**Kick-off: palm-sized FPV racing quadcopter, 75 mm class**

Club pilots want a small racing quadcopter that they fly through its own video camera, in halls and on calm, dry days outdoors. They crash often and repair at the field. We plan 3,000 a year.

**Size and mass**
- 75 mm between diagonally opposite rotor axes, as the class demands.
- Ready to fly, it fits a case of 115 x 115 x 90 mm.
- At most 90 g flying, with the heaviest camera on board (8.5 g).

**Performance**
- Thrust at least twice the weight.
- At least three minutes' flight on one charge.
- The camera looks 20 to 35 degrees above the horizon, for fast forward flight.

**Must fit**
- Pack: two-cell lithium polymer, 7.4 V, 300 mAh, 10.5 A steady and 21 A in bursts, 48 x 17 x 11 mm, JST RCY plug.
- Circuit boards: four M2 holes on a 20 mm square.
- Motor foot: four M2 holes on a 9 mm circle.
- Propeller hub: 1.5 mm bore, two M2 screws 5 mm apart.
- Camera: our bought unit with built-in transmitter and whip aerial. Its boards are 14 x 12.2 mm.
- Service port: micro USB. The largest plug that the standard allows (10.6 x 8.5 mm) must go in without taking anything off.

**Knocks**
- 20 N downward on any motor mount.
- 30 N from a thumb on top of the body.

**Owner's work**
The owner puts the aircraft together and repairs it with small hand tools, and never solders.

**Our shop**
We are a model-aircraft maker with small machine tools and small moulding presses. We can't cut fibre composites, and our moulds take two slides at most.

**Design reasoning**

**What 75 mm leaves for the propellers**

A 75 mm diagonal puts the rotor axes on a 53 mm square, 26.5 mm from each centre plane. Two-inch propellers (50.8 mm) would leave 2.2 mm between neighbouring tips. I want soft motor mounts, which let the rotors lean a little, so I take 48.3 mm and a gap of 4.7 mm. The swept square is 101.3 mm. Rotors on one diagonal turn the same way, so the aircraft needs two hands of propeller.

With the heaviest camera I expect about 84 g, or 0.82 N. Twice that is 0.41 N from each rotor.

**Where the pack can lie**

The blades sweep a layer from about 13 to 17 mm above the frame. A 48 x 17 mm pack can't share it. Its corner, at 8.5 and 24 mm from the centre, would be 18 mm from a rotor axis, well inside the 24.15 mm blade radius. Above the blades it would compete with the camera and raise the mass. So it hangs under the frame, with the boards between the rotors and the camera on top. The aircraft has no legs and lands on the band that holds the pack. That saves mass and height, but pack and band take every landing. A dented pouch cell can catch fire, so a hard shield lies between the two. Its floor, 1.5 mm thick, covers the pack's underside, and a wall stands before the pack's nose. The flanks and the tail, where the leads leave, have no such cover, so a crash can still dent a cell there. I still have to draw walls for them that clear the cradle's cheeks, and to move the supply plug outward to make room, as it now touches the pack's flank. Before release the shield must stand up to drop tests. If it has to grow, 6 g and 10 mm are still in hand.

**A frame that survives a knock**

One flat plate carries everything. A diagonal strut joins each motor pad to the middle, and a rail down each side joins front and rear pads. I check the strut alone. It is 3.8 mm wide and 1.5 mm thick, and 20 N acts 16.5 mm from its root: 330 N mm / 1.43 mm³ = 230 MPa.

A moulded polycarbonate frame would see 58 MPa even at 3 mm thick, about its yield. Aluminium 6061 yields near 275 MPa, which is thin cover. 7075-T6 yields near 500 MPa, so I take that, milled from sheet and anodised. Carbon laminate would save about 4 g, but we can't cut it.

**Motors: direct drive on a 9 mm foot**

I drive each propeller directly with a brushless outrunner of 7,500 rpm per volt. A gearbox would add a second shaft and bearings to each corner. The motor gives 60 / (2π x 7,500) = 1.27 mN m per ampere. A quarter of the pack's 10.5 A is 2.6 A, so 3.3 mN m steady, and twice that in bursts.

Unloaded it turns at 55,500 rpm. If the propeller pulls it down to two thirds, the shaft power is about 13 W. If 40 % of that ends as useful air power, momentum theory gives about 0.49 N per rotor, or 2.4 times the weight. This is an estimate for the thrust stand.

The wound stator is bought. We turn the base and bell from 6061 and the flux ring from free-cutting steel, 12,000 of each a year. Magnets and stator are 0.18 mm apart, so the bell's spigot, hollow and shaft hole are cut in one chucking. Two 1.5 x 4 x 2 mm ball bearings sit in the base's tube. The hardened shaft slides through them by hand, and an E-clip holds it from below, so nobody presses through the balls.

**Vibration and the screws that defeat dampers**

The motion sensor sits in the midst of four rotors, so I damp at the source, with a silicone damper under each motor. Plain screws would crush it by whatever torque the owner applies. Shoulder screws tighten on the motor foot instead, and always squeeze the damper from 2.3 to 2 mm. Two per motor are enough, on the aircraft's diagonals.

**Two boards on one 20 mm pattern**

Four motor channels need twelve half bridges. Putting them on one board with the processor, motion sensor, receiver and 5 V converter would crowd it, and a burnt channel would scrap the lot. I stack two boards, both 28 mm long: speed controller below, flight controller above, joined by an eight-pole connector. Nylon spacers set the gaps, and silicone rings lie under the nuts. The nuts end 10.5 mm above the plate, flush with the 12 mm screws.

The USB socket faces right on the upper board. The motor sockets below it would be in the plug's way if they stood on their board, so they hang level at its edge, with their tops at 4.7 mm. The largest plug reaches down to 4.85 mm. It also reaches up into the blades' layer, so the propellers must be turned aside.

**Canopy, cradle, shield and propellers**

These are polycarbonate mouldings. The canopy bridges the boards with a deck whose underside is at 12.6 mm, and it carries the camera 27 degrees up in a fork, on foam tape. Cores that rise through the deck form the backs of the fork and the back rest, so only the sunk panels at nose and tail need slides. Three thread-forming screws hold it from below.

The cradle bolts under the side rails. It has cheeks beside the pack, a pinched silicone pad above it, and two hooks for a rubber band. A strap with a buckle would need more room beside the pack, where the supply plug lies. The band also holds the shield, and lies in notches in its edges, so that the shield can't slide out. Its mould needs no slides.

The propeller blades are 1.2 mm thick, so that the polycarbonate fills them, and taper to a 0.25 mm trailing edge.

**Wires**

Three leads from each motor loop over the side rail into the nearest socket. The supply pair drops past the nose on the left to the RCY plug, under the band. The camera's pair runs under the deck and up through its window. The receiver's aerial leaves at the front right. A diode keeps USB power off the motor supply, so the motors are dead on the bench until the pack is joined.

**Assembly and repair**

We build and balance the motors and solder the boards. The owner bolts on the cradle, then dampers and motors, then stacks the boards, plugging the motors in before the upper one goes on. The canopy follows with its camera, then the propellers, and last pad, pack, shield and band. Propellers come off with two screws from above, motors with two from below.

**Check against the brief**

- Diagonal: met, 75 mm.
- Case: met, 101.3 mm square and about 79 mm high to the whip's tip, where 115 mm square and 90 mm are allowed.
- Mass: to be weighed with the stronger plugs, which must share the 6 g in hand with any growth of the shield. Motors and propellers 23 g, plate 9, mouldings and rubber 9, boards and wires 10, camera 4, pack 18, fasteners 7: about 80 g, or 84 g with the heaviest camera. My own aim is 68 g, and the metal plate accounts for 4 g of the excess.
- Thrust: missed with the RCY plug, whose catalogue 3 A barely lifts the weight, and the motor plugs are too weak as well. With plugs for the pack's full 10.5 A I expect 2.4 times the weight, or 2.2 times at the full 90 g, to be tested.
- Flight time: to be tested. Three minutes allows 0.3 Ah / 0.05 h = 6 A on average. Hover needs about 5.6 W of ideal air power, so near 3 A at a quarter overall efficiency.
- Camera angle: met, 27 degrees, between 20 and 35.
- Pack, board, motor, propeller and camera interfaces: met, but the pack's RCY plug is too weak for the thrust. The cheeks stand 17.8 mm apart for the 17 mm pack, the boards' holes lie on a 20 mm square and the motor's on a 9 mm circle, the propeller has a 1.5 mm bore and screws 5 mm apart, and the camera's seat is drawn for boards of 14 x 12.2 mm.
- USB plug: to be tested. With the propellers turned aside, the largest plug clears the present motor sockets by only 0.15 mm, and the canopy's wing ends level with the port's mouth. The new motor sockets must leave more room, and the wing must be cut back by the tolerances of port and canopy.
- 20 N on a motor mount: met, 230 MPa in the strut, which yields near 500 MPa. The damper and foot below the load are only compressed.
- 30 N on the canopy: to be tested. The core windows weaken the deck just behind the fork. I must first work out the stress in the strips beside them, and thicken the 2 mm deck if it comes near polycarbonate's yield.
- No soldering by the owner: met. A cross-head driver, a 1.5 mm hex key and a 4 mm spanner do it all.
- Shop limits: met, with a metal frame and two slides in the canopy's mould, provided that a board maker cuts and drills the two circuit boards, which are glass-fibre laminate.

The plugs are the other weak spot: the RCY and motor plugs run above their catalogue current during a flight. Even three minutes of that can overheat contacts beside a lithium pack and start a fire. Before release the motor plugs must become a type rated for the motors' current that keeps out of the USB plug's way, and the pack needs a plug rated for its 10.5 A. At full throttle two of a motor's three leads share the work at a time, so each carries 2.6 A x √(2/3) = 2.1 A steady, and 4.3 A in bursts. I still have to find a plug for that and lay out the lower board's edge for its socket. The brief fixes the RCY, so I must ask for that change, and I will measure the temperature of the new contacts. The model still has the RCY and the weak motor plugs.

design.py (build123d, millimetres) builds the pieces and their assembly, and ends with product, the parts list, where each made piece names the folder of its shop programs. Its other words: bodies: what moves as one, the first standing still; joins: how the copies of a body hold; joints: a tree, each at 0 in the pose drawn; cables: drawn only; order: each copy with the way it comes from, and how far; show: about six seconds of the product at work; yearly: how many are made in a year; spec: the ratings, loads, sizes and flows of such a product; drives: what moves each axis; tools: tool points with their payload; balances: it walks, flies, swims or balances. Part 1 of 2:

FILE: design.py
"""Micro FPV racing quadcopter, 75 mm class. x is the aircraft's left, y is aft, z is up."""

import functools
import math

from build123d import *


# ---- Airframe. Its pieces have their origin at the middle of the plate's top face.
PLATE_Z = 19.5                                    # over the floor; the aircraft lands on its battery band
DIAGONAL = 75
ARM = round(DIAGONAL / math.sqrt(8), 1)         # each rotor axis from the two centre planes
M2, M2_PITCH, M2_CLEAR = 2, 0.4, 2.2
STACK = 20                                      # standard 20 x 20 board pattern
MOTOR_PCD = 9                                   # standard foot of 11xx motors
CRADLE_SCREW_X = 19
DRAFT = 1
SHUT_OFF = 3                                    # draft of a window whose core shuts on the cavity
SIDES = (1, -1)

# ---- Main plate
PLATE_T, PAD_D, PAD_HOLE_D, PLATE_R = 1.5, 16, 4.6, 1
RAIL_OUT, RAIL_IN, RAIL_KNEE, RAIL_WAIST = 30.8, 27.2, 12, 25.3
RAIL_BOSS_R = 3.2
STRUT_OUT, STRUT_IN = 3.5, 1.9                  # the strut's edges, along y from the diagonal
BODY_X, BODY_Y = 13.2, 16.6
NOSE_TONGUE_X, TAIL_TONGUE_X, TONGUE_Y = 8.3, 7.3, 22.2  # the canopy's tail fits over the narrower tongue only
CANOPY_SCREWS = [(0, -20.2), (5, 19.9), (-5, 19.9)]  # from below

# ---- Canopy
FIT = 0.2                                       # round the plate's rear tongue
WALL, RIB = 1.2, 1
DECK_Z, DECK_UNDER = 14.6, 12.6
LIP_Z, FOOT_Z = -4.8, -3                        # the lip ends in a flat sole, 1.2 clear of the pack
SPINE_NOSE = [(0, -30.8), (4.2, -30.8), (6, -28.2), (6.1, -26.4), (7.8, -23.4)]
SPINE_ARCS = [[(7.8, -23.4), (4.6, -21.9), (3.3, -17.5)], [(3.3, -17.5), (6.2, -9.7), (13.2, -3.9)], [(13.2, 3.9), (7.2, 9.8), (4.2, 16)]]
SPINE_TAIL = [(4.2, 16), (4.2, 24), (0, 24)]
SPINE_TOP = [(-30.4, -4), (-29.4, 5.2), (-26, 7.5), (-12.3, DECK_Z, 22), (19.6, DECK_Z), (23.5, 7)]
SPINE_EDGE_R, NOSE_R = 0.5, 1.5
NOSE_UNDER = [SPINE_TOP[0], (-28.8, LIP_Z), (-26.3, LIP_Z), (-26.1, 0), (-18.1, 0)]
ARCH = [(-17.6, 9), (-17, 10), (-12, 12.3), (-7, DECK_UNDER), (14.8, DECK_UNDER), (15.6, 11.9), (15.9, 6.5), (17.4, 4.4)]
NOSE_FOOT = [(7.4, -23.4), (6.2, -20.8), (3.2, -18.4)]
TAIL_FRONT, TAIL_BACK, BOX_BACK = 17.6, 23.5, 27.7
TAIL_UNDER = [(TAIL_FRONT + 0.2, FOOT_Z), (TAIL_BACK, FOOT_Z), (BOX_BACK, 0)]
TAIL_X, TAIL_TOP_X, TAIL_Z, TAIL_TIP_Z, TAIL_TIP_Y, TAIL_CHAMFER = 12.2, 6, 7, 3.6, 22, 1.4
BOX_X, BOX_Z = 5.7, 5.2
BOX_RECESS = (8.6, 3.4, 0.9, 2.6)               # width, height, depth, height of its middle
BOX_RECESS_FLOOR = (7, 3.2)
NOSE_RECESS = (6.8, 7.2, 0.7)
NOSE_BUTTON = (4.4, 3.8, 0.5, 0.9)
PILLAR_GROOVE_W, PILLAR_GROOVE_DEPTH = 2.4, 0.6
PILLAR_BEVEL, PILLAR_BEVEL_DEPTH = 1.9, 6       # the bevels let the rear blade tips pass
HORN_L, HORN_H = 2.4, 0.35                      # the groove's two ridges run out on the deck
WING_ROOT_X, WING_TIP_Z, WING_PANEL_H = 7.4, 13.4, 0.5
WING_PANEL = [(-0.2, 5.4), (1.9, 5.4), (5.3, 3.3)]
FORK_X = 6.6
FORK = [(-7.9, DECK_UNDER + 1), (-7.8, 18.8), (-5.3, 26), (-4.7, 26.5), (-3.2, 26.5), (-4.35, 23.2), (-4.2, DECK_UNDER + 1)]
FORK_WINDOW_X, FORK_WINDOW_Y = 2.6, -2.8        # the core rises through the deck behind the fork's tips; at their height
SADDLE_X, SADDLE_FRONT, BACK_Y, BACK_Z = 5, -2.4, 5.9, 21
WINDOW_X, WINDOW_Y = 4.1, (3.7, 8.4)
BOSS_D, PILOT_D, PILOT_LEAD_IN, PILOT_DEPTHS = 4.2, 1.8, 0.3, (9, 5.5, 5.5)  # for thread-forming screws, cored up to the roof
NOSE_ROOM = [(4.4, -26), (4.4, -23.5), (3.2, -22.3)]  # cored from below for even walls
PILLAR_ROOM_X, TAIL_ROOM_Z = 2.6, 5.4

# ---- Battery cradle, pad, pack, plugs and band
CRADLE_T, CRADLE_Y, CRADLE_RIM = 1.5, 7.5, 0.3
WING_X, WING_KNEE_X, WING_TIP_Y = 22.3, 15.4, 3.1
CHEEK_X, CHEEK_Z, CHEEK_RIB_X = 8.9, -7.8, 11.9
HOOK_X, HOOK_Y, HOOK_Z, HOOK_LIP = 12.4, 3, -5.1, 0.9
PAD_W, PAD_L, PAD_T, PAD_R, PAD_Y, KERB = 14, 24, 3, 1, -2, 0.8
PAD_GRIP = 0.2                                  # each kerb squeezes the pad
PACK_W, PACK_L, PACK_H, PACK_R, PACK_FRONT = 17, 48, 11, 2, -29.3
PACK_TOP = -PLATE_T - CRADLE_T - PAD_T
SHIELD_T, SHIELD_GAP, SHIELD_TOP, SHIELD_R = 1.5, 0.2, -7, 0.4
SHIELD_NOTCH_X, SHIELD_NOTCH_Y = 5.7, (2.8, 4.4)  # the band's two strands lie in the notches
SLEEVE_T, SLEEVE_MOUTH = 0.25, (13, 6)
RCY_W, RCY_H, RCY_L, RCY_PLUG_L, RCY_FRONT, RCY_Z = 3.8, 6.2, 18.8, 6.2, -20.6, -11.2  # JST RCY
RCY_X, RCY_PITCH = PACK_W / 2 + RCY_W / 2, 2.5
XH_W, XH_L, XH_T, XH_PITCH = 9.8, 7.4, 4, 2.5   # JST XH, three poles
BAND_D = 1                                      # as stretched, to nearly twice its length

# ---- Motor 1103. Its pieces have their origin on the axis, at the underside of the foot.
DAMPER_T, DAMPER_LOBE_W, DAMPER_R, DAMPER_HUB_D = 2, 4.2, 6.7, 9
DAMPER_SQUEEZE = 0.3                            # it is moulded that much thicker
SHOULDER_D, SHOULDER_CLEAR, SHOULDER_THREAD = 2.5, 2.6, 1.8  # the screws tighten on the foot, and end inside it
FOOT_T, LOBE_D, FOOT_HUB_D, FOOT_FILLET, GUARD_T, GUARD_R = 2, 3.6, 7.6, 1.3, 3, 3.5
BEARING_ID, BEARING_OD, BEARING_W = 1.5, 4, 2   # 681X ZZ
BALLS, BALL_D, BALL_PCD = 7, 0.7, 2.7
TUBE_D, TUBE_H, TUBE_BORE, COLLAR_D = 5, 7.7, 3.3, 5.8
LEAD_IN, GLUE_GAP = 0.15, 0.02
RELIEF_W, RELIEF_DEPTH = 0.5, 0.05              # lets each bearing reach its shoulder
STATOR_D, STATOR_H, STATOR_Z, TEETH = 11, 3, 4.1, 9
YOKE_D, TOOTH_W, SHOE_T, SLOT_MOUTH = 6.3, 1, 0.45, 0.9
COIL_IN, COIL_OUT, COIL_T = 3.3, 4.9, 0.6
BELL_D, RING_Z, RING_T, SEAM_Z = 14, 3.9, 0.6, 7.7
BELL_TOP, BELL_TOP_D, BELL_EDGE_Z, BELL_CEILING = 10.4, 9.4, 9, 8.2
SPIGOT_H, BELL_ROOM_D = 0.6, 11.6
SPOKES, SPOKE_W, VENT_R, VENT_FILLET, VENT_Z = 6, 1.8, 4.3, 0.9, 8.7
SLOT_R, SLOT_W, SLOT_ARC, SLOT_Z = 5.15, 1.6, 20, BELL_CEILING - 0.1  # opens each vent to the coils
POLES, MAGNET_T, MAGNET_W, MAGNET_H = 12, 0.7, 2.3, 3.2
COMB_H, COMB_SLOT = 0.8, 2.4                    # teeth on the spigot space the magnets
SHAFT_D, SHAFT_OUT, SHAFT_END = 1.5, 4, -1.9
JOURNAL_D = BEARING_ID - 0.01                   # slides through both bearings, whose bores are up to 0.008 under size (ISO 492)
SHAFT_TAIL_D = 1.45                             # the grooved end stays as extruded, and must pass through both bearings
BELL_BORE, SHAFT_COLLAR_D, END_FLOAT = 2, 2.8, 0.2  # the shaft is pressed into the bell up to its collar
SHAFT_PRESS, BEARING_PRESS = 0.02, 0.01         # interference in the bell and in the foot
SEAT_D = BEARING_OD - BEARING_PRESS
WASHER_D, WASHER_T = 2.4, 0.5
CLIP_D, CLIP_GROOVE_D, CLIP_T, CLIP_GROOVE_W = 3, 1.2, 0.3, 0.35  # DIN 6799 1.2
CLIP_Z, SHAFT_SEAT_TOP = -WASHER_T - END_FLOAT - CLIP_T, BELL_TOP - 0.2
SLEEVE_Y, SLEEVE_L, SLEEVE_Z, SLEEVE_DROOP = 6.4, 4.8, 1.9, 24  # heat-shrink on the three leads
PHASE_D = 0.9

PROP_D, BLADES = 48.3, 3
HUB_D, HUB_H, PROP_SCREWS = 10, 5.2, 5          # standard T-mount: bore 1.5, two M2 at 5 mm
HUB_CHANNEL_W, HUB_CHANNEL_DEPTH, HUB_R = 4.2, 0.3, 0.3
HUB_POCKET, HUB_POCKET_Y, HUB_POCKET_DEPTH = (4.6, 1.9), 2.8, 3.4
# radius, leading edge (across, height), trailing edge (across, height)
BLADE = [(3.6, (2.2, 4.1), (-2.4, 0.6)), (8, (2.9, 4.4), (-3.1, 0.5)), (13, (3.4, 4.4), (-3.7, 0.5)), (18, (3.6, 4.4), (-3.7, 0.5)), (PROP_D / 2 + 0.1, (3.3, 4.3), (-3.4, 1.1))]
BLADE_T = 1.2
FOIL = [(0.02, 0.42), (0.1, 0.8), (0.3, 1), (0.6, 1), (0.85, 0.8)]  # share of the chord from the nose, and share of the thickness there
BLADE_CAMBER, BLADE_EDGE, BLADE_TIP_R = 0.55, 0.25, 1.2

# ---- Board stack
BOARD_T, BOARD_W, EAR_R = 1, 27.8, 3.9
ESC_Z, FC_Z, SPACER_D = 2, 6.8, 3.8
ESC_TAB_X, ESC_TAB_Y, ESC_NOTCH_W = 16.1, 10.2, 2.2
FC_WAIST = 12.3
RING_ID, RING_CORD, RING_SQUEEZE = 2, 1.5, 0.4
ZH_W, ZH_L, ZH_H, ZH_PITCH, ZH_PIN_X, ZH_Y, ZH_HOLE = 6.2, 5.2, 3.7, 1.5, 14.9, 5.4, 0.7  # motor sockets
ZH_Z, ZH_CONTACT = 1, 2.4                       # they hang level against the board's edge, under the way of the USB plug
PLUG_GRIP = 0.03                                # a plug's shell is that much wider than its socket
SH_L, SH_H, SH_PITCH = 4.3, 2.9, 1              # JST SH
CAMERA_SOCKET, SPARE_SOCKET, BUZZER_SOCKET = (11.9, -3.5), (11.9, 3.5), (4.4, 13.5)  # middle of each mouth
USB_W, USB_L, USB_H, USB_AT = 7.5, 5.6, 2.6, (-12.9, -2)  # micro USB B, with room for the standard's largest plug, 10.6 x 8.5
USB_LIP_L, USB_FLARE = 0.6, 0.35
LINK_AT, LINK_PITCH, LINK_PIN, LINK_HOLE = (-0.6, 11.3), 1.27, 0.4, 0.7   # 2 x 4 between the boards
SUPPLY_PADS, SUPPLY_D = [(4.6, -12.2), (1.2, -12.2)], 1.6
AERIAL_PAD = (-5.2, -12.8)

# ---- Camera unit. Its origin is the middle of the lens's front; it looks along -y.
CAMERA_TILT, LENS_Y, LENS_Z = 27, -8.9, 29.2
LENS = [(9.8, 2.3), (8.2, 3.2), (7, 5.3), (8, 7.4)]  # diameter, and where it ends
LENS_GLASS_D, LENS_DISH_D = 4.4, 8.4
CAMERA_W, CAMERA_H, SENSOR_AT, SENDER_AT, CAMERA_BOARD_T, CHIP_H = 14, 12.2, 9, 13.2, 0.9, 0.8
TAPE_W, TAPE_T = 9.6, 1.4
SEAT_UNDER, SEAT_BEHIND = -CAMERA_H / 2 - TAPE_T, SENDER_AT + CAMERA_BOARD_T + CHIP_H + TAPE_T
WHIP_X, WHIP_LEAN = -5.3, 7
WHIP = [(4, 3), (3.4, 5.5), (3.4, 7.5), (5.2, 9.3), (5.2, 15.4), (4.6, 15.6), (4.6, 20.5), (2.9, 23.3), (2.7, 35)]  # diameter, height

PAN_D, PAN_H, CAP_D, CAP_H, NUT_AF, NUT_H = 3.5, 1.3, 3.8, 2, 4, 1.6
CAP_FLUTES = 18
CRADLE_SCREW_L, CANOPY_SCREW_L, PROP_SCREW_L, STACK_SCREW_L = 5, 6, 7, 12
SHOULDER_L = PLATE_T + DAMPER_T
ON_FLOOR = (Align.CENTER, Align.CENTER, Align.MIN)
FROM_START = (Align.MIN, Align.CENTER)


def level(z):
    return Plane.XY.offset(z)


def across(y):
    """A sketch plane square to y with x and z as its axes; its normal points forward."""
    return Plane.XZ.offset(-y)


def both_sides(half):
    """The corners of an outline that is symmetric in its first coordinate."""
    return [*half, *((-u, v) for u, v in reversed(half) if u)]


def outline(corners, plane=Plane.XY):
    """A closed polygon; a corner's third number is its radius."""
    with BuildSketch(plane, mode=Mode.PRIVATE) as sketch:
        with BuildLine():
            Polyline(*(corner[:2] for corner in corners), close=True)
        make_face()
        for u, v, radius in (corner for corner in corners if len(corner) == 3):
            fillet(sketch.vertices().sort_by_distance((u, v))[0], radius)
    return sketch.sketch


def drafted(plan, height, taper=DRAFT):
    """A flat plan drawn up, or down if the height is negative, narrowing as it goes."""
    face = plan.face()
    body = Solid.extrude(face, (0, 0, height))
    walls = [f for f in body.faces() if abs(f.normal_at().Z) < 0.5]
    return body.draft(walls, Plane(face.center(), z_dir=(0, 0, height)), taper)


def sharp_corners(sketch):
    """The vertices at which a sketch's edges meet at an angle."""
    ways = lambda v: [e.tangent_at(0 if (e @ 0 - Vector(v)).length < 1e-4 else 1) for e in sketch.edges() if min((e @ t - Vector(v)).length for t in (0, 1)) < 1e-4]
    return [v for v in sketch.vertices() if len(w := ways(v)) == 2 and abs(w[0].dot(w[1])) < 0.999]


def on_camera(behind, above):
    """y and z in the airframe of a point behind the lens's front and above its axis."""
    c, s = math.cos(math.radians(CAMERA_TILT)), math.sin(math.radians(CAMERA_TILT))
    return LENS_Y + behind * c + above * s, LENS_Z - behind * s + above * c


# ================================================================ airframe
def motor_holes(used):
    """Each motor is screwed on through the two holes that lie on the aircraft's diagonal; the other two stay open."""
    foot = MOTOR_PCD / math.sqrt(8)
    return [(sx * (ARM + k * foot), sy * (ARM + (k if used else -k) * foot)) for sx, sy in ((1, -1), (-1, -1), (-1, 1), (1, 1)) for k in SIDES]


def make_main_plate():
    rail_boss = CRADLE_SCREW_X + RAIL_BOSS_R
    with BuildPart() as plate:
        with BuildSketch(level(-PLATE_T)) as plan:
            Rectangle(2 * BODY_X, 2 * BODY_Y)
            Rectangle(2 * NOSE_TONGUE_X, TONGUE_Y, align=(Align.CENTER, Align.MAX))
            Rectangle(2 * TAIL_TONGUE_X, TONGUE_Y, align=(Align.CENTER, Align.MIN))
            strut = [(0, STRUT_OUT), (STRUT_IN, 0), (ARM, ARM - STRUT_IN), (ARM - STRUT_OUT, ARM)]
            rail = [(RAIL_WAIST, 0), (RAIL_OUT, RAIL_KNEE), (RAIL_OUT, ARM), (RAIL_IN, ARM), (RAIL_IN, RAIL_KNEE + 1),
                    (rail_boss, RAIL_BOSS_R), (CRADLE_SCREW_X, RAIL_BOSS_R), (CRADLE_SCREW_X, 0)]
            for limb in (strut, rail):
                for sx in SIDES:
                    for sy in SIDES:
                        add(outline([(sx * x, sy * y) for x, y in limb][::sx * sy]))
            with GridLocations(2 * CRADLE_SCREW_X, 0, 2, 1):
                Circle(RAIL_BOSS_R)
            with GridLocations(2 * ARM, 2 * ARM, 2, 2):
                Circle(PAD_D / 2)
            near = lambda v, x, y: math.hypot(abs(v.X) - x, abs(v.Y) - y) < 0.5
            fillet([v for v in plan.vertices() if near(v, RAIL_WAIST, 0) or near(v, RAIL_OUT, RAIL_KNEE) or near(v, BODY_X, BODY_Y)], 3.5 * PLATE_R)
            fillet([v for v in sharp_corners(plan.sketch_local) if abs(v.X) > BODY_X + 4 and abs(v.Y) > BODY_Y], 2 * PLATE_R)
            fillet(sharp_corners(plan.sketch_local), PLATE_R)
        extrude(amount=PLATE_T)
        with GridLocations(2 * ARM, 2 * ARM, 2, 2):
            Hole(PAD_HOLE_D / 2)
        with Locations(*motor_holes(True)):
            Hole(SHOULDER_CLEAR / 2)
        with Locations(*motor_holes(False), *CANOPY_SCREWS):
            Hole(M2_CLEAR / 2)
        with GridLocations(STACK, STACK, 2, 2):
            Hole(M2_CLEAR / 2)
        with GridLocations(2 * CRADLE_SCREW_X, 0, 2, 1):
            Hole(M2_CLEAR / 2)
    return plate.part


def spine_plan(z):
    with BuildSketch(level(z), mode=Mode.PRIVATE) as plan:
        with BuildLine():
            Polyline(*SPINE_NOSE)
            for arc in SPINE_ARCS:
                ThreePointArc(*arc)
            Line(SPINE_ARCS[1][-1], SPINE_ARCS[2][0])
            Polyline(*SPINE_TAIL)
            mirror(about=Plane.YZ)
        make_face()
    return plan.sketch


def prism(plan, side, front=None, taper=DRAFT):
    """A drafted plan, trimmed to an outline from the side and to one from the front."""
    with BuildPart(mode=Mode.PRIVATE) as body:
        add(drafted(plan, max(corner[1] for corner in side) - plan.face().center().Z + 0.1, taper))
        extrude(outline(side, Plane.YZ.offset(-ARM)), amount=2 * ARM, dir=(1, 0, 0), mode=Mode.INTERSECT)
        if front:
            extrude(outline(front, across(0)), amount=2 * ARM, dir=(0, 1, 0), mode=Mode.INTERSECT)
    return body.part


def pocket(half_plan, z0, z1):
    """A room that is open below, with draft."""
    return drafted(outline(both_sides(half_plan), level(z0)), z1 - z0)


@functools.cache
def canopy_rooms():
    """All that is hollowed from below."""
    below = FOOT_Z - 0.5
    roof = [(y + 0.6, z - 1.5) for y, z, *_ in SPINE_TOP[1:4]]
    inner, back = TAIL_FRONT + WALL, TONGUE_Y + FIT
    box_x, box_y = BOX_X - WALL, BOX_BACK - BOX_RECESS[2] - WALL
    pilot = lambda depth: [(0, -0.1), (PILOT_D / 2 + PILOT_LEAD_IN, -0.1), (PILOT_D / 2, PILOT_LEAD_IN), (PILOT_D / 2 - depth * math.tan(math.radians(DRAFT / 2)), depth), (0, depth)]
    lean = [on_camera(SEAT_BEHIND + RIB, above) for above in (SEAT_UNDER - 2, -1.3)]
    root, tip, knee = DECK_UNDER - 1, FORK[-3], FORK[-2]
    tip_flare, knee_flare = ((z - root) * math.tan(math.radians(SHUT_OFF)) for _, z in (tip, knee))
    fork_back = [(knee[0] - knee_flare, root), knee, tip, (FORK_WINDOW_Y, tip[1]), (FORK_WINDOW_Y + tip_flare, root)]
    window = [(WINDOW_X, WINDOW_Y[0] - 1), (WINDOW_X, WINDOW_Y[1])]
    rooms = [
        prism(outline(both_sides(NOSE_ROOM), level(-0.5)), [(roof[0][0], -0.5), *roof, (roof[-1][0], -0.5)]),
        *(Pos(*screw) * Solid.revolve(outline(pilot(depth), Plane.XZ).face(), 360, Axis.Z) for screw, depth in zip(CANOPY_SCREWS, PILOT_DEPTHS)),
        pocket([(TAIL_TONGUE_X + FIT + 0.05, back + 0.05), (TAIL_TONGUE_X + FIT + 0.05, TAIL_FRONT - 1)], below, 0),
        pocket([(box_x, box_y), (box_x, back + WALL)], below, BOX_Z - WALL),
        prism(outline(both_sides([(PILLAR_ROOM_X, back), (PILLAR_ROOM_X, 14)]), level(-1)), [(13, -1), (back, -1), (back, TAIL_ROOM_Z), (20.7, TAIL_ROOM_Z + 0.6), (17.6, DECK_UNDER), (13, DECK_UNDER)]),
        prism(outline(both_sides(window), level(root)), [(WINDOW_Y[0] - 0.2, root), (WINDOW_Y[0], DECK_Z + 1), lean[1], (WINDOW_Y[1] + 1, lean[1][1]), (WINDOW_Y[1] + 1, root)], taper=SHUT_OFF),
    ]
    for side in SIDES:
        x0, x1 = FORK_WINDOW_X - tip_flare, FORK_X + tip_flare
        finger = [(side * x, y) for x, y in ((x0, FORK[0][0]), (x1, FORK[0][0]), (x1, 0), (x0, 0))]
        x0, x1 = CANOPY_SCREWS[-2][0] + BOSS_D / 2, TAIL_X - TAIL_CHAMFER - 0.5
        end = [(side * x, y) for x, y in ((x0, inner + 0.1), (x1, inner + 0.1), (x1, TAIL_TIP_Y - 0.5), (x0, TAIL_TIP_Y - 0.1))]
        ceiling = both_sides([(TAIL_X, below), (TAIL_X, TAIL_TIP_Z - 1.4), (TAIL_TOP_X, TAIL_Z - 1.4)])
        rooms.append(prism(outline(end, level(below)), [(inner, below), (back, below), (back, TAIL_Z), (inner, TAIL_Z)], ceiling))
        rooms.append(prism(outline(finger, level(root)), fork_back, taper=SHUT_OFF))
    return rooms


@functools.cache
def make_canopy():
    tail_plan = [(TAIL_X, TAIL_FRONT - 1), (TAIL_X, TAIL_TIP_Y + 0.6), (TAIL_TOP_X, TAIL_BACK + 0.2)]
    tail_front = [(TAIL_X - TAIL_CHAMFER, FOOT_Z), (TAIL_X, FOOT_Z + TAIL_CHAMFER), (TAIL_X, TAIL_TIP_Z), (TAIL_TOP_X, TAIL_Z)]
    tail_side = [(TAIL_FRONT + 0.8, TAIL_Z), ARCH[-1], *TAIL_UNDER, (BOX_BACK - 0.1, BOX_Z), (TAIL_BACK, TAIL_Z)]
    ridge, foot = SPINE_TOP[-2:]
    slope = Plane((0, *ridge), x_dir=(-1, 0, 0), z_dir=(0, foot[0] - ridge[0], foot[1] - ridge[1]))
    slope_length = math.dist(ridge, foot)
    wing_tip_x = SPINE_ARCS[2][0][0]
    with BuildPart() as canopy:
        # spine: nose, arch and rear pillar
        add(prism(spine_plan(LIP_Z), [*SPINE_TOP, (TAIL_BACK, 2), (TAIL_FRONT + 1, 2), *ARCH[::-1], *NOSE_UNDER[:0:-1]]))
        fillet([edge for edge in canopy.edges() if edge.center().Y < SPINE_NOSE[3][1] - 1 and edge.bounding_box().size.Z > BOX_Z], NOSE_R)
        upper = [edge for face in canopy.faces() if face.normal_at().Z > 0.6 for edge in face.edges()]
        fillet([edge for edge in upper if edge.geom_type != GeomType.LINE and SPINE_NOSE[-1][1] < edge.center().Y < TAIL_FRONT], SPINE_EDGE_R)
        add(drafted(outline(both_sides(NOSE_FOOT)), WALL))
        horn = [(ridge[0] - HORN_L, DECK_Z - 0.1), (ridge[0], DECK_Z - 0.1), (ridge[0] - 0.2, DECK_Z + HORN_H)]
        for x in (PILLAR_GROOVE_W / 2, -PILLAR_BEVEL):
            extrude(outline(horn, Plane.YZ.offset(x)), amount=PILLAR_BEVEL - PILLAR_GROOVE_W / 2, dir=(1, 0, 0))
        with BuildSketch(slope):
            add(outline(both_sides([(PILLAR_GROOVE_W / 2 - 0.3, -PILLAR_GROOVE_DEPTH), (PILLAR_GROOVE_W / 2 + 0.3, PILLAR_GROOVE_DEPTH)])))
            for side in SIDES:
                add(outline([(side * PILLAR_BEVEL, 0), (side * PILLAR_BEVEL, 1), (side * (PILLAR_BEVEL + 3), 1), (side * (PILLAR_BEVEL + 3), -PILLAR_BEVEL_DEPTH)][::-side]))
        extrude(amount=slope_length + 3, both=True, mode=Mode.SUBTRACT)
        # side wings: a slope to each tip, with a raised panel
        for side in SIDES:
            bevel = [(side * x, z) for x, z in ((WING_ROOT_X, DECK_Z), (wing_tip_x, WING_TIP_Z), (wing_tip_x, DECK_Z + 1), (WING_ROOT_X, DECK_Z + 1))]
            extrude(outline(bevel, Plane.XZ), amount=TAIL_FRONT, both=True, mode=Mode.SUBTRACT)
            droop = math.degrees(math.atan2(DECK_Z - WING_TIP_Z, wing_tip_x - WING_ROOT_X))
            panel = drafted(outline([*WING_PANEL, *((x, -y) for x, y in WING_PANEL[::-1])]), WING_PANEL_H + 0.2, 40)
            add(Rot(0, 0, 90 - 90 * side) * Pos(WING_ROOT_X, 0, DECK_Z - 0.2) * Rot(0, droop, 0) * panel)
        # tail block and its box
        add(prism(outline(both_sides(tail_plan), level(FOOT_Z)), tail_side, both_sides(tail_front)))
        add(prism(outline(both_sides([(BOX_X, TAIL_FRONT + 2), (BOX_X, BOX_BACK + 1)]), level(FOOT_Z)), tail_side))
        # camera fork, saddle and back rest
        add(prism(outline(both_sides([(FORK_X, FORK[0][0] - 1), (FORK_X, 0)]), level(FORK[0][1])), FORK))
        with BuildSketch(Plane((0, LENS_Y, LENS_Z), x_dir=(1, 0, 0), z_dir=Vector(0, *on_camera(1, 0)) - Vector(0, LENS_Y, LENS_Z))):
            Circle(LENS[-1][0] / 2 + 0.05)
        extrude(amount=SENSOR_AT, mode=Mode.SUBTRACT)
        seat = [(SADDLE_FRONT - 0.1, DECK_Z - 1), on_camera(11.1, SEAT_UNDER), on_camera(SEAT_BEHIND, SEAT_UNDER), on_camera(SEAT_BEHIND, -1), (BACK_Y, BACK_Z), (BACK_Y + 0.15, DECK_Z - 1)]
        add(prism(outline(both_sides([(SADDLE_X + 0.1, SADDLE_FRONT - 1), (SADDLE_X + 0.1, BACK_Y + 1)]), level(DECK_Z - 1)), seat))
        add(canopy_rooms(), mode=Mode.SUBTRACT)
        # panels sunk into nose and tail
        (tip_y, tip_z), (brow_y, brow_z) = SPINE_TOP[:2]
        face = Plane((0, tip_y - tip_z * (brow_y - tip_y) / (brow_z - tip_z), 0), x_dir=(1, 0, 0), z_dir=(0, tip_z - brow_z, brow_y - tip_y))
        with BuildSketch(face):
            Rectangle(*NOSE_RECESS[:2])
        extrude(amount=-NOSE_RECESS[2], taper=12, mode=Mode.SUBTRACT)
        with BuildSketch(face.offset(-NOSE_RECESS[2])), Locations((0, NOSE_BUTTON[3])):
            Rectangle(*NOSE_BUTTON[:2])
        extrude(amount=NOSE_BUTTON[2], taper=12)
        for y, size in ((BOX_BACK, BOX_RECESS[:2]), (BOX_BACK - BOX_RECESS[2], BOX_RECESS_FLOOR)):
            with BuildSketch(across(y)), Locations((0, BOX_RECESS[3])):
                Rectangle(*size)
        loft(mode=Mode.SUBTRACT)
    return canopy.part


def cradle_windows():
    """Through these the mould forms the hooks' seats."""
    seat_x, posts = CHEEK_X + WALL, []
    for side in SIDES:
        plan = [(side * x, y) for x, y in ((seat_x - 0.15, -HOOK_Y - 0.5), (WING_KNEE_X, -HOOK_Y - 0.5), (WING_KNEE_X, HOOK_Y + 0.5), (seat_x - 0.15, HOOK_Y + 0.5))]
        posts.append(drafted(outline(plan, level(-PLATE_T)), HOOK_Z + PLATE_T, 2 * DRAFT))
    return posts


@functools.cache
def make_battery_cradle():
    under = -PLATE_T - CRADLE_T
    wing = [(WING_KNEE_X, -CRADLE_Y), (WING_X, -WING_TIP_Y), (WING_X, WING_TIP_Y), (WING_KNEE_X, CRADLE_Y)]
    with BuildPart() as cradle:
        with BuildSketch(level(-PLATE_T), mode=Mode.PRIVATE) as plan:
            add(outline(both_sides(wing)))
            with Locations((0, PAD_Y)):
                Rectangle(PAD_W + 0.4, PAD_L + 2 * RIB + 0.4)  # carries the pad
            fillet(plan.vertices(), 0.8)
        add(drafted(plan.sketch, -CRADLE_T))
        for side in SIDES:
            place = lambda corners, z: outline([(side * x, y) for x, y in corners], level(z))
            edge = CRADLE_Y - 0.1
            # cheek beside the pack, with a rib at each end
            cheek = [(CHEEK_X, -edge), (CHEEK_RIB_X, -edge), (CHEEK_RIB_X, WALL - edge), (CHEEK_X + WALL, WALL - edge),
                     (CHEEK_X + WALL, edge - WALL), (CHEEK_RIB_X, edge - WALL), (CHEEK_RIB_X, edge), (CHEEK_X, edge)]
            add(drafted(place(cheek, under), CHEEK_Z - under))
            slant = [(side * x, z) for x, z in ((CHEEK_RIB_X, under - 0.5), (CHEEK_X + WALL + 0.4, CHEEK_Z), (CHEEK_RIB_X, CHEEK_Z))]
            extrude(outline(slant, Plane.XZ), amount=CRADLE_Y, both=True, mode=Mode.SUBTRACT)
            # rim round the wing
            rim = [(CHEEK_RIB_X - 1, -edge), (WING_KNEE_X - 0.1, -edge), (WING_X - 0.1, 0.1 - WING_TIP_Y), (WING_X - 0.1, WING_TIP_Y - 0.1), (WING_KNEE_X - 0.1, edge), (CHEEK_RIB_X - 1, edge)]
            inside = [(CHEEK_RIB_X - 1, edge - 0.9), (WING_KNEE_X - 0.4, edge - 0.9), (WING_X - 0.9, WING_TIP_Y - 0.6), (WING_X - 0.9, 0.6 - WING_TIP_Y), (WING_KNEE_X - 0.4, 0.9 - edge), (CHEEK_RIB_X - 1, 0.9 - edge)]
            add(drafted(place(rim + inside, under), -CRADLE_RIM))
        for side in SIDES:  # kerbs round the pad
            y = PAD_Y + side * (PAD_L / 2 - PAD_GRIP)
            add(drafted(outline(both_sides([(PAD_W / 2 - 1, y), (PAD_W / 2 - 1, y + side * RIB)]), level(under)), -KERB))
            x0, x1 = side * (PAD_W / 2 - PAD_GRIP), side * (CHEEK_X + 0.3)
            add(drafted(outline([(x0, -HOOK_Y), (x1, -HOOK_Y), (x1, HOOK_Y), (x0, HOOK_Y)], level(under)), -KERB))
        add(cradle_windows(), mode=Mode.SUBTRACT)
        for side in SIDES:
            # hook for the band: a seat on two ribs, and a lip
            block = lambda x0, x1, y, z: outline([(side * x0, -y), (side * x1, -y), (side * x1, y), (side * x0, y)], level(z))
            add(drafted(block(CHEEK_X + 0.5, HOOK_X, HOOK_Y, HOOK_Z), CHEEK_Z - HOOK_Z))
            add(drafted(block(CHEEK_X + WALL - 0.1, HOOK_X + 1, HOOK_Y - RIB, CHEEK_Z), HOOK_Z - CHEEK_Z - WALL), mode=Mode.SUBTRACT)
            add(drafted(block(HOOK_X - RIB, HOOK_X, HOOK_Y, HOOK_Z), HOOK_LIP))
        with GridLocations(2 * CRADLE_SCREW_X, 0, 2, 1):
            Hole(M2_CLEAR / 2)
    return cradle.part


def make_battery_shield():
    """A floor under the pack, and a wall before its nose."""
    floor, edge, front, back = PACK_TOP - PACK_H, PACK_W / 2, PACK_FRONT - SHIELD_GAP - SHIELD_T, PACK_FRONT + PACK_L
    inner, (near, far) = SHIELD_NOTCH_X, SHIELD_NOTCH_Y
    half = [(edge, front), (edge, -far), (inner, -far), (inner, -near), (edge, -near), (edge, near), (inner, near), (inner, far), (edge, far), (edge, back)]
    side = [(front - 1, floor - SHIELD_T - 1), (back + 1, floor - SHIELD_T - 1), (back + 1, floor), (PACK_FRONT - SHIELD_GAP, floor, 0.5),
            (PACK_FRONT - 2 * SHIELD_GAP, SHIELD_TOP), (front - 1, SHIELD_TOP)]
    with BuildSketch(level(floor - SHIELD_T), mode=Mode.PRIVATE) as plan:
        add(outline(both_sides(half)))
        fillet(plan.vertices(), SHIELD_R)
    return prism(plan.sketch, side)


def make_battery_pad():
    with BuildPart() as pad:
        with BuildSketch():
            RectangleRounded(PAD_W, PAD_L, PAD_R)
        extrude(amount=PAD_T)
    return pad.part


# ================================================================ motor and propeller
def make_motor_damper():
    with BuildPart() as damper:
        with BuildSketch() as plan:
            for turn in (45, -45):
                RectangleRounded(2 * DAMPER_R, DAMPER_LOBE_W, 1.5, rotation=turn)
            Circle(DAMPER_HUB_D / 2)
            fillet(sharp_corners(plan.sketch_local), 0.8)
        extrude(amount=DAMPER_T + DAMPER_SQUEEZE)
        Hole(PAD_HOLE_D / 2)
        with PolarLocations(MOTOR_PCD / 2, 4, 45):
            Hole(SHOULDER_CLEAR / 2)
    return damper.part


def foot_plan():
    with BuildSketch(mode=Mode.PRIVATE) as plan:
        Circle(FOOT_HUB_D / 2)
        for turn in (45, -45):
            SlotCenterToCenter(MOTOR_PCD, LOBE_D, rotation=turn)
        fillet(sharp_corners(plan.sketch_local), FOOT_FILLET)
    return plan.sketch


def guard_plan():
    """What stays tall: the hub, and the two lobes that guard the leads."""
    with BuildSketch(mode=Mode.PRIVATE) as plan:
        add(outline([(0, -2 * GUARD_R), (BELL_D, BELL_D * math.sqrt(3) - 2 * GUARD_R), (-BELL_D, BELL_D * math.sqrt(3) - 2 * GUARD_R)]))
        fillet(plan.vertices().sort_by(Axis.Y)[0], GUARD_R)
    return plan.sketch


def make_motor_base():
    """The leads leave toward +y, between the two tall lobes."""
    with BuildPart() as base:
        extrude(foot_plan(), amount=GUARD_T)
        with BuildSketch(level(FOOT_T)):
            Circle(BELL_D / 2)
            add(guard_plan(), mode=Mode.SUBTRACT)
        extrude(amount=GUARD_T, mode=Mode.SUBTRACT)
        Cylinder(COLLAR_D / 2, STATOR_Z, align=ON_FLOOR)
        Cylinder(TUBE_D / 2, TUBE_H, align=ON_FLOOR)
        chamfer(base.faces().sort_by(Axis.Z)[-1].edges(), LEAD_IN)
        Hole(TUBE_BORE / 2)
        with Locations((0, 0, 0), (0, 0, TUBE_H - BEARING_W)):
            Cylinder(SEAT_D / 2, BEARING_W, align=ON_FLOOR, mode=Mode.SUBTRACT)
        mouths = [e for e in base.edges().filter_by(GeomType.CIRCLE) if abs(e.radius - SEAT_D / 2) < 1e-6 and not 0.1 < e.center().Z < TUBE_H - 0.1]
        chamfer(mouths, LEAD_IN)
        with Locations((0, 0, BEARING_W - RELIEF_W), (0, 0, TUBE_H - BEARING_W)):
            Cylinder(SEAT_D / 2 + RELIEF_DEPTH, RELIEF_W, align=ON_FLOOR, mode=Mode.SUBTRACT)
        with PolarLocations(MOTOR_PCD / 2, 4, 45):
            Hole(M2 / 2)
    return base.part


def vent_plan():
    with BuildSketch(mode=Mode.PRIVATE) as plan:
        Circle(BELL_D / 2 + 2)
        Circle(VENT_R, mode=Mode.SUBTRACT)
        with PolarLocations(0, SPOKES):
            Rectangle(BELL_D, SPOKE_W, align=FROM_START, mode=Mode.SUBTRACT)
        fillet([v for v in plan.vertices() if Vector(v).length < VENT_R + 0.1], VENT_FILLET)
    return plan.sketch


SPIGOT_D = BELL_D - 2 * RING_T - 2 * GLUE_GAP
MAGNET_TOP = SEAM_Z - SPIGOT_H
COMB_Z = MAGNET_TOP - COMB_H
BELL_PROFILE = [(0, BELL_TOP), (BELL_TOP_D / 2, BELL_TOP), (BELL_D / 2 - 0.3, BELL_EDGE_Z), (BELL_D / 2, BELL_EDGE_Z - 0.4), (BELL_D / 2, SEAM_Z), (SPIGOT_D / 2, SEAM_Z),
                (SPIGOT_D / 2, COMB_Z), (BELL_ROOM_D / 2, COMB_Z), (BELL_ROOM_D / 2, BELL_CEILING), (0, BELL_CEILING)]


def make_bell():
    with BuildPart() as bell:
        revolve(outline(BELL_PROFILE, Plane.XZ), Axis.Z)
        extrude(level(VENT_Z) * vent_plan(), amount=BELL_TOP - VENT_Z, mode=Mode.SUBTRACT)
        with BuildSketch(level(SLOT_Z)), PolarLocations(0, SPOKES):
            SlotArc(Edge.make_circle(SLOT_R, start_angle=180 / SPOKES - SLOT_ARC / 2, end_angle=180 / SPOKES + SLOT_ARC / 2), SLOT_W)
        extrude(amount=VENT_Z - SLOT_Z, mode=Mode.SUBTRACT)
        with BuildSketch(level(COMB_Z)), PolarLocations(BELL_ROOM_D / 2, POLES):
            Rectangle(2 * (BELL_D - BELL_ROOM_D), COMB_SLOT)
        extrude(amount=COMB_H, mode=Mode.SUBTRACT)
        Hole(BELL_BORE / 2)
        chamfer(bell.edges().filter_by(GeomType.CIRCLE).filter_by(lambda edge: abs(edge.radius - BELL_BORE / 2) < 1e-6).sort_by(Axis.Z)[0], LEAD_IN)
        with GridLocations(PROP_SCREWS, 0, 2, 1):
            Hole(M2 / 2)
    return bell.part


def make_flux_ring():
    with BuildPart() as ring:
        with BuildSketch(level(RING_Z)):
            Circle(BELL_D / 2)
            Circle(BELL_D / 2 - RING_T, mode=Mode.SUBTRACT)
        extrude(amount=SEAM_Z - RING_Z)
        chamfer(ring.edges().group_by(Axis.Z)[-1], LEAD_IN)
    return ring.part


def make_magnet():
    with BuildPart() as magnet:
        with BuildSketch(level(MAGNET_TOP)):
            Circle(SPIGOT_D / 2)
            Circle(SPIGOT_D / 2 - MAGNET_T, mode=Mode.SUBTRACT)
            Rectangle(BELL_D, MAGNET_W, align=FROM_START, mode=Mode.INTERSECT)
        extrude(amount=-MAGNET_H)
    return magnet.part


def make_stator_core():
    with BuildPart() as core:
        with BuildSketch(level(STATOR_Z)):
            Circle(STATOR_D / 2)
            Circle(STATOR_D / 2 - SHOE_T, mode=Mode.SUBTRACT)
            with PolarLocations(0, TEETH, 180 / TEETH):
                Rectangle(STATOR_D, SLOT_MOUTH, align=FROM_START, mode=Mode.SUBTRACT)
            with PolarLocations(0, TEETH):
                Rectangle(STATOR_D / 2 - SHOE_T / 2, TOOTH_W, align=FROM_START)
            Circle(YOKE_D / 2)
            Circle(TUBE_D / 2 + GLUE_GAP, mode=Mode.SUBTRACT)
        extrude(amount=STATOR_H)
    return core.part


def make_stator_winding():
    """Nine coils, and the ring of wires under them that joins them into three phases."""
    with BuildPart(mode=Mode.PRIVATE) as coil:
        with BuildSketch(Plane.YZ.offset(COIL_IN)), Locations((0, STATOR_Z + STATOR_H / 2)):
            RectangleRounded(TOOTH_W + 2 * COIL_T, STATOR_H + 2 * COIL_T + 0.3, COIL_T + 0.3)
            Rectangle(TOOTH_W, STATOR_H, mode=Mode.SUBTRACT)
        extrude(amount=COIL_OUT - COIL_IN)
    with BuildPart() as winding:
        with PolarLocations(0, TEETH):
            add(coil.part)
        with BuildSketch(level(STATOR_Z - COIL_T - 0.3)):
            Circle(COIL_IN + 0.9)
            Circle(COIL_IN + 0.3, mode=Mode.SUBTRACT)
        extrude(amount=COIL_T)
    return winding.part


def make_sleeve(outside, inside, height):
    with BuildPart() as sleeve:
        Cylinder(outside / 2, height, align=ON_FLOOR)
        Hole(inside / 2)
    return sleeve.part


def make_bearing_outer_ring():
    """With its balls and both shields."""
    with BuildPart() as ring:
        add(make_sleeve(BEARING_OD, BALL_PCD + BALL_D - 0.2, BEARING_W))
        with Locations((0, 0, 0.1), (0, 0, BEARING_W - 0.2)):
            add(make_sleeve(BEARING_OD - 0.2, BALL_PCD - BALL_D + 0.4, 0.1))
        with Locations((0, 0, BEARING_W / 2)), PolarLocations(BALL_PCD / 2, BALLS):
            Sphere(BALL_D / 2)
    return ring.part


def make_bearing_inner_ring():
    with BuildPart() as ring:
        add(make_sleeve(BALL_PCD - BALL_D + 0.3, BEARING_ID, BEARING_W))
        with Locations((0, 0, BEARING_W / 2)):
            Torus(BALL_PCD / 2, BALL_D / 2 + 0.01, mode=Mode.SUBTRACT)
    return ring.part


def make_shaft():
    with BuildPart() as shaft:
        with Locations((0, 0, SHAFT_END)):
            Cylinder(SHAFT_TAIL_D / 2, -WASHER_T - SHAFT_END, align=ON_FLOOR)
        with Locations((0, 0, -WASHER_T)):
            Cone(SHAFT_TAIL_D / 2, JOURNAL_D / 2, LEAD_IN / 2, align=(Align.CENTER, Align.CENTER, Align.MAX))
            Cylinder(JOURNAL_D / 2, TUBE_H + WASHER_T, align=ON_FLOOR)
        with Locations((0, 0, TUBE_H)):
            Cylinder(SHAFT_D / 2, BELL_TOP + SHAFT_OUT - TUBE_H, align=ON_FLOOR)
        rims = shaft.edges().filter_by(GeomType.CIRCLE).sort_by(Axis.Z)
        chamfer([rims[0], rims[-1]], LEAD_IN)
        with Locations((0, 0, TUBE_H)):
            Cylinder(SHAFT_COLLAR_D / 2, BELL_CEILING - TUBE_H, align=ON_FLOOR)
            Cylinder((BELL_BORE + SHAFT_PRESS) / 2, SHAFT_SEAT_TOP - TUBE_H, align=ON_FLOOR)
        chamfer(shaft.faces().filter_by(Plane.XY).sort_by(Axis.Z)[-2].outer_wire().edges(), LEAD_IN)
        with Locations((0, 0, CLIP_Z)):
            add(make_sleeve(CLIP_D, CLIP_GROOVE_D, CLIP_GROOVE_W), mode=Mode.SUBTRACT)
    return shaft.part


def make_shaft_clip():
    with BuildPart() as clip:
        with BuildSketch():
            Circle(CLIP_D / 2)
            Circle(CLIP_GROOVE_D / 2, mode=Mode.SUBTRACT)
            add(outline(both_sides([(CLIP_GROOVE_D * 0.42, 0), (CLIP_GROOVE_D * 0.42, 0.6), (CLIP_D / 3, CLIP_D / 2)])), mode=Mode.SUBTRACT)
        extrude(amount=CLIP_T)
    return clip.part


def make_lead_sleeve():
    with BuildPart() as sleeve:
        with BuildSketch(across(0)):
            SlotOverall(3 * PHASE_D + 0.8, PHASE_D + 1)
            SlotOverall(3 * PHASE_D + 0.2, PHASE_D + 0.3, mode=Mode.SUBTRACT)
        extrude(amount=-SLEEVE_L)
    return sleeve.part


def camber_line(lead, trail):
    """The arc from a blade's leading to its trailing edge."""
    a, b = Vector(*lead), Vector(*trail)
    return Edge.make_three_point_arc(a, (a + b) / 2 + (a - b).normalized().rotate(Axis.Z, 90) * BLADE_CAMBER, b)


def aerofoil(lead, trail):
    """Points from the trailing edge along the back, round the nose, and along the face."""
    line = camber_line(lead, trail)
    stations = [*((share, full * BLADE_T) for share, full in FOIL), (1, BLADE_EDGE)]
    back, face = ([line @ share + (line % share).rotate(Axis.Z, turn) * t / 2 for share, t in stations] for turn in (-90, 90))
    return [*back[::-1], line @ 0, *face]


def blade_plan():
    """Rounds the tip to the propeller's circle, and its corners."""
    tip = BLADE[-1]
    with BuildSketch(level(-1), mode=Mode.PRIVATE) as plan:
        add(outline([(0, -HUB_D / 2), (tip[0] - 4, tip[2][0] - 0.9), (tip[0] + 1, tip[2][0] + 0.4), (tip[0] + 1, tip[1][0] - 0.2), (tip[0] - 4, tip[1][0] + 0.9), (0, HUB_D / 2)]))
        Circle(PROP_D / 2, mode=Mode.INTERSECT)
        fillet([v for v in plan.vertices() if v.X > tip[0] - 1 and abs(v.Y) > 1], BLADE_TIP_R)
    return plan.sketch


@functools.cache
def make_propeller_anticlockwise():
    with BuildPart(mode=Mode.PRIVATE) as blade:
        for radius, lead, trail in BLADE:
            with BuildSketch(Plane.YZ.offset(radius)):
                with BuildLine():
                    skin = Spline(*aerofoil(lead, trail))
                    Line(skin @ 0, skin @ 1)
                make_face()
        loft()
        extrude(blade_plan(), amount=HUB_H + 2, mode=Mode.INTERSECT)
    with BuildPart() as propeller:
        with BuildSketch(level(-1).rotated((0, 0, 180 / BLADES))):
            Circle(HUB_D / 2)
        extrude(amount=HUB_H + 1, taper=DRAFT / 2)
        fillet(propeller.edges().group_by(Axis.Z)[-1], HUB_R)
        with PolarLocations(0, BLADES):
            add(blade.part)
        roots = [edge for edge in propeller.edges().filter_by(GeomType.BSPLINE) if all(math.hypot((edge @ t).X, (edge @ t).Y) < HUB_D / 2 for t in (0, 1))]
        fillet([edge for edge in roots if edge.length > 2 * BLADE_EDGE], HUB_R)
        split(bisect_by=Plane.XY)
        with BuildSketch(level(HUB_H)):
            Rectangle(HUB_D, HUB_CHANNEL_W)
        extrude(amount=-HUB_CHANNEL_DEPTH, mode=Mode.SUBTRACT)
        add(hub_pockets(), mode=Mode.SUBTRACT)
        Hole(SHAFT_D / 2 + GLUE_GAP)
        with GridLocations(PROP_SCREWS, 0, 2, 1):
            Hole(M2_CLEAR / 2)
    return propeller.part


def hub_pockets():
    with BuildPart(mode=Mode.PRIVATE) as pockets:
        with BuildSketch(), Locations((0, HUB_POCKET_Y)):
            SlotOverall(*HUB_POCKET)
        extrude(amount=HUB_POCKET_DEPTH, taper=DRAFT)
        mirror(about=Plane.XZ)
    return pockets.part


@functools.cache
def make_propeller_clockwise():
    with BuildPart() as propeller:
        add(make_propeller_anticlockwise())
        mirror(about=Plane.XZ, mode=Mode.REPLACE)
    return propeller.part


# ================================================================ boards and their sockets
def link_pins():
    return [(LINK_AT[0] + (k - 1.5) * LINK_PITCH, LINK_AT[1] + row * LINK_PITCH / 2) for k in range(4) for row in SIDES]


def motor_pins():
    return [(sx * ZH_PIN_X, sy * ZH_Y + k * ZH_PITCH) for sx in SIDES for sy in SIDES for k in (-1, 0, 1)]


def make_speed_controller():
    with BuildPart() as board:
        with BuildSketch() as plan:
            RectangleRounded(BOARD_W, BOARD_W, EAR_R - 0.9)
            Rectangle(2 * ESC_TAB_X, 2 * ESC_TAB_Y)
            with GridLocations(2 * ESC_TAB_X, 0, 2, 1):
                SlotOverall(2 * ESC_NOTCH_W, ESC_NOTCH_W, mode=Mode.SUBTRACT)
            fillet(sharp_corners(plan.sketch_local), 0.5)
        extrude(amount=BOARD_T)
        with GridLocations(STACK, STACK, 2, 2):
            Hole(M2_CLEAR / 2)
        with Locations(*motor_pins()):
            Hole(ZH_HOLE / 2)
    return board.part


def make_flight_controller():
    with BuildPart() as board:
        with BuildSketch() as plan:
            Rectangle(2 * FC_WAIST, STACK)
            with GridLocations(0, STACK, 1, 2):
                SlotCenterToCenter(STACK, 2 * EAR_R)
            fillet(sharp_corners(plan.sketch_local), 1)
        extrude(amount=BOARD_T)
        with GridLocations(STACK, STACK, 2, 2):
            Hole(M2_CLEAR / 2)
        with Locations(*link_pins()):
            Hole(LINK_HOLE / 2)
    return board.part


def make_socket(poles, pitch, width, length, height, contact, legs):
    """A side-entry socket on z = 0, its mouth at the origin and open toward +x. legs: over the board's edge and down through it, or flat tails."""
    with BuildPart() as socket:
        Box(length, width, height, align=(Align.MAX, Align.CENTER, Align.MIN))
        chamfer(socket.edges().filter_by(Axis.X).group_by(Axis.Z)[-1], 0.15)
        with Locations((0, 0, 0.5)):
            Box(length - 1.2, width - 1, height - 1, align=(Align.MAX, Align.CENTER, Align.MIN), mode=Mode.SUBTRACT)
        with Locations((1.2 - length, 0, 0.2)):
            Box(length, 0.6, 0.4, align=(Align.MIN, Align.CENTER, Align.MIN), mode=Mode.SUBTRACT)  # keyway
        with GridLocations(0, pitch, 1, poles):
            with Locations((1.2 - length, 0, contact)):
                Box(length - 2.4, 0.3, 0.3, align=(Align.MIN, Align.CENTER, Align.CENTER))
            if legs:
                reach = ESC_TAB_X - ZH_PIN_X
                with Locations((-length, 0, contact)):
                    Box(reach + 0.2, 0.4, 0.4, align=(Align.MAX, Align.CENTER, Align.CENTER))
                with Locations((-length - reach, 0, contact)):
                    Cylinder(0.18, BOARD_T + 0.7, align=(Align.CENTER, Align.CENTER, Align.MAX))
            else:
                with Locations((-length, 0, 0)):
                    Box(0.8, 0.4, 0.2, align=(Align.MAX, Align.CENTER, Align.MIN))
        if legs:  # a notch at each rear corner, and a slit beside each side wall
            with Locations((-length, 0, height)), GridLocations(0, width, 1, 2):
                Box(1.6, 1.2, 2, mode=Mode.SUBTRACT)
            with Locations((0, 0, height)), GridLocations(0, width - 2, 1, 2):
                Box(4, 0.5, 1.2, mode=Mode.SUBTRACT)
    return socket.part

def make_plug(poles, pitch, width, length, height, contact):
    """The crimp housing that sits in that socket, with a key below and a flange to pull it by."""
    with BuildPart() as plug:
        with Locations((0, 0, 0.5)):
            Box(length - 1.2, width - 1 + PLUG_GRIP, height - 1, align=(Align.MAX, Align.CENTER, Align.MIN))
        with Locations((0, 0, 0.25)):
            Box(length - 2, 0.5, 0.3, align=(Align.MAX, Align.CENTER, Align.MIN))
        with Locations((0, 0, 0.3)):
            Box(1, width, height - 0.6, align=(Align.MIN, Align.CENTER, Align.MIN))
        with GridLocations(0, pitch, 1, poles):
            with Locations((1.2 - length, 0, contact)):
                Box(length - 2.3, 0.3, 0.3, align=(Align.MIN, Align.CENTER, Align.CENTER), mode=Mode.SUBTRACT)
            with Locations((1, 0, contact)):
                Box(1.4, pitch * 0.7, pitch * 0.8, align=(Align.MAX, Align.CENTER, Align.CENTER), mode=Mode.SUBTRACT)
            with Locations((1, 0, height - 0.3)):  # a window over each crimp
                Box(1.2, pitch * 0.4, 2 * (height - 0.3 - contact), mode=Mode.SUBTRACT)
    return plug.part


def make_usb_socket():
    mouth = lambda inset: both_sides([(USB_W / 2 - 1 - inset / 2, inset), (USB_W / 2 - inset, 1 + inset / 2), (USB_W / 2 - inset, USB_H - inset)])
    lip = lambda edge, way: [(-USB_LIP_L, edge), (0, edge + way * USB_FLARE), (0, edge + way * (USB_FLARE - 0.3)), (-USB_LIP_L, edge - way * 0.3)]
    with BuildPart() as socket:
        extrude(outline(mouth(0), Plane.YZ.offset(-USB_LIP_L)), amount=USB_L - USB_LIP_L, dir=(-1, 0, 0))
        extrude(outline(mouth(0.3), Plane.YZ), amount=USB_L - 1.5, dir=(-1, 0, 0), mode=Mode.SUBTRACT)
        extrude(outline(lip(USB_H, 1), Plane.XZ), amount=USB_W / 2 - 0.6, both=True)
        extrude(outline(lip(0, -1), Plane.XZ), amount=USB_W / 2 - 1.3, both=True)
        for side in SIDES:
            extrude(outline(lip(side * USB_W / 2, side), level(1.2)), amount=USB_H - 1.6, dir=(0, 0, 1))
        with Locations((-1, 0, USB_H - 1.2)):
            Box(USB_L - 2, 5, 0.6, align=(Align.MAX, Align.CENTER, Align.MIN))
        with Locations((-2, 0, USB_H)), GridLocations(0, 4.4, 1, 2):
            Box(1.2, 0.9, 0.7, mode=Mode.SUBTRACT)
    return socket.part


def make_link_header():
    with BuildPart() as header:
        Box(4 * LINK_PITCH, 3.2, 1.6, align=ON_FLOOR)
        with GridLocations(LINK_PITCH, LINK_PITCH, 4, 2):
            Box(LINK_PIN, LINK_PIN, FC_Z - ESC_Z + 1.8, align=ON_FLOOR)
    return header.part


def make_link_socket():
    with BuildPart() as socket:
        Box(4 * LINK_PITCH + 0.2, 3.2, 2.2, align=ON_FLOOR)
        with GridLocations(LINK_PITCH, LINK_PITCH, 4, 2):
            Box(LINK_PIN, LINK_PIN, 2.2, align=ON_FLOOR, mode=Mode.SUBTRACT)
    return socket.part


# ================================================================ camera unit
def make_camera_lens():
    dish = [(0, 1.2), (LENS_GLASS_D / 2, 1.2), (LENS_GLASS_D / 2, 0.7), (LENS_DISH_D / 2, 0.25), (LENS_DISH_D / 2, 0), (LENS[0][0] / 2 - 0.2, 0), (LENS[0][0] / 2, 0.2)]
    steps = [corner for (d, end), (after, _) in zip(LENS, [*LENS[1:], (0, 0)]) for corner in ((d / 2, end), (after / 2, end))]
    with BuildPart() as lens:
        revolve(outline(dish + steps), Axis.Y)
        for k in range(5):  # the focusing thread, M7 x 0.35
            start = LENS[1][1] + 0.15 + 0.35 * k
            revolve(outline([(LENS[2][0] / 2, start), (LENS[2][0] / 2 - 0.2, start + 0.15), (LENS[2][0] / 2, start + 0.3)]), Axis.Y, mode=Mode.SUBTRACT)
        with BuildSketch(across(SENSOR_AT)):
            RectangleRounded(LENS[-1][0] + 0.4, LENS[-1][0] - 0.4, 1)
        extrude(amount=SENSOR_AT - LENS[-1][1])
    return lens.part


def make_camera_glass():
    with BuildPart() as glass:
        with BuildSketch():
            with BuildLine():
                Polyline((LENS_GLASS_D / 2, 0.7), (LENS_GLASS_D / 2, 1.2), (0, 1.2), (0, 0))
                TangentArc((0, 0), (LENS_GLASS_D / 2, 0.7), tangent=(1, 0))
            make_face()
        revolve(axis=Axis.Y)
    return glass.part


def camera_parts(face, way, spots):
    """Small parts on one face of a camera board: x, z, width, height and how far each stands off."""
    for x, z, width, height, tall in spots:
        with BuildSketch(across(face), mode=Mode.PRIVATE) as land, Locations((x, z)):
            Rectangle(width, height)
        yield extrude(land.sketch, amount=tall, dir=(0, way, 0), mode=Mode.PRIVATE)


def make_camera_boards():
    """Sensor board and transmitter board, on two pin strips."""
    gap = SENDER_AT - SENSOR_AT - CAMERA_BOARD_T
    with BuildPart() as boards:
        for at in (SENSOR_AT, SENDER_AT):
            with BuildSketch(across(at)):
                RectangleRounded(CAMERA_W, CAMERA_H, 0.4)
            extrude(amount=-CAMERA_BOARD_T)
        add(list(camera_parts(SENDER_AT, -1, [(6.1, 0, 1.4, 2.8, gap), (-6.1, 0, 1.4, 2.8, gap), (0, 0, 6, 6, 1), (5, 4, 2.6, 2, 1.1), (-4.5, -4.4, 3, 2, 1.2)])))
        add(list(camera_parts(SENSOR_AT + CAMERA_BOARD_T, 1, [(0, 0.5, 6, 6, 0.9), (4.8, 2.6, 3, 1.8, 0.9), (4.6, -4.6, 2.6, 1.6, 1.2)])))
        add(list(camera_parts(SENDER_AT + CAMERA_BOARD_T, 1, [(0, -3.4, 9, 4.6, CHIP_H), (3.6, 1, 0.9, 1.6, 0.5), (3.2, 3, 1, 1, 0.5), (-5.4, 0.6, 0.6, 1, 0.4),
                                                               *((6, z, 1.1, 0.7, 0.4) for z in (-0.6, 0.7, 2))])))
        with BuildSketch(across(SENDER_AT + CAMERA_BOARD_T)), Locations((WHIP_X + 0.4, CAMERA_H / 2 - 1.4)):  # solder round the whip's foot
            Circle(1.7)
            Circle(0.9, mode=Mode.SUBTRACT)
            Rectangle(4, 2, align=(Align.CENTER, Align.MIN), mode=Mode.SUBTRACT)
        extrude(amount=-0.4)
    return boards.part


def make_camera_row(count, pitch):
    """A row of chip parts on its pads."""
    with BuildPart() as row:
        Box(count * pitch, 0.05, 1.3, align=(Align.CENTER, Align.MIN, Align.CENTER))
        with GridLocations(pitch, 0, count, 1):
            Box(pitch / 2, 0.55, 1.1, align=(Align.CENTER, Align.MIN, Align.CENTER))
    return row.part


def make_camera_button():
    with BuildPart() as button:
        Box(4.4, 1.8, 2.2, align=(Align.CENTER, Align.MIN, Align.MAX))
        with Locations((0, 0.9, 0)):
            Box(1.8, 0.8, 1.1, align=ON_FLOOR)
    return button.part


def make_camera_whip():
    """Sleeved dipole; its origin is on the board's top edge."""
    with BuildPart() as whip:
        with BuildSketch():
            SlotOverall(6, 2.8)
        extrude(amount=WHIP[0][1])
        with BuildSketch(level(WHIP[0][1])):
            Ellipse(2.9, 1.35)
        with BuildSketch(level(WHIP[1][1] + 0.5)):
            Ellipse(WHIP[1][0] / 2 - 0.05, WHIP[1][0] / 2 - 0.1)
        loft()
        lean = Plane.XZ.rotated((0, -WHIP_LEAN, 0)).shift_origin((0, 0, 0))
        mast = [(0, WHIP[0][1]), (1.2, WHIP[0][1]), *((d / 2, z) for d, z in WHIP[1:]), (0.9, WHIP[-1][1]), (0.9, WHIP[-1][1] - 2), (0, WHIP[-1][1] - 2)]
        revolve(Pos(0.5, 0, 0) * outline(mast, lean), Axis((0.5, 0, 0), lean.y_dir))
    return whip.part


def make_camera_tape():
    """Foam tape, folded round the boards' lower edge."""
    front, under, behind = SENSOR_AT, -CAMERA_H / 2, SEAT_BEHIND - TAPE_T
    with BuildPart() as tape:
        with BuildSketch(Plane.YZ) as side:
            add(outline([(front - 0.9, under + 2), (front - 0.9, SEAT_UNDER), (SEAT_BEHIND, SEAT_UNDER), (SEAT_BEHIND, -1), (behind, -1), (behind, under), (front, under), (front, under + 2)]))
            fillet(side.vertices().group_by(Axis.Y)[0], TAPE_T + 0.4)
        extrude(amount=TAPE_W / 2, both=True)
    return tape.part
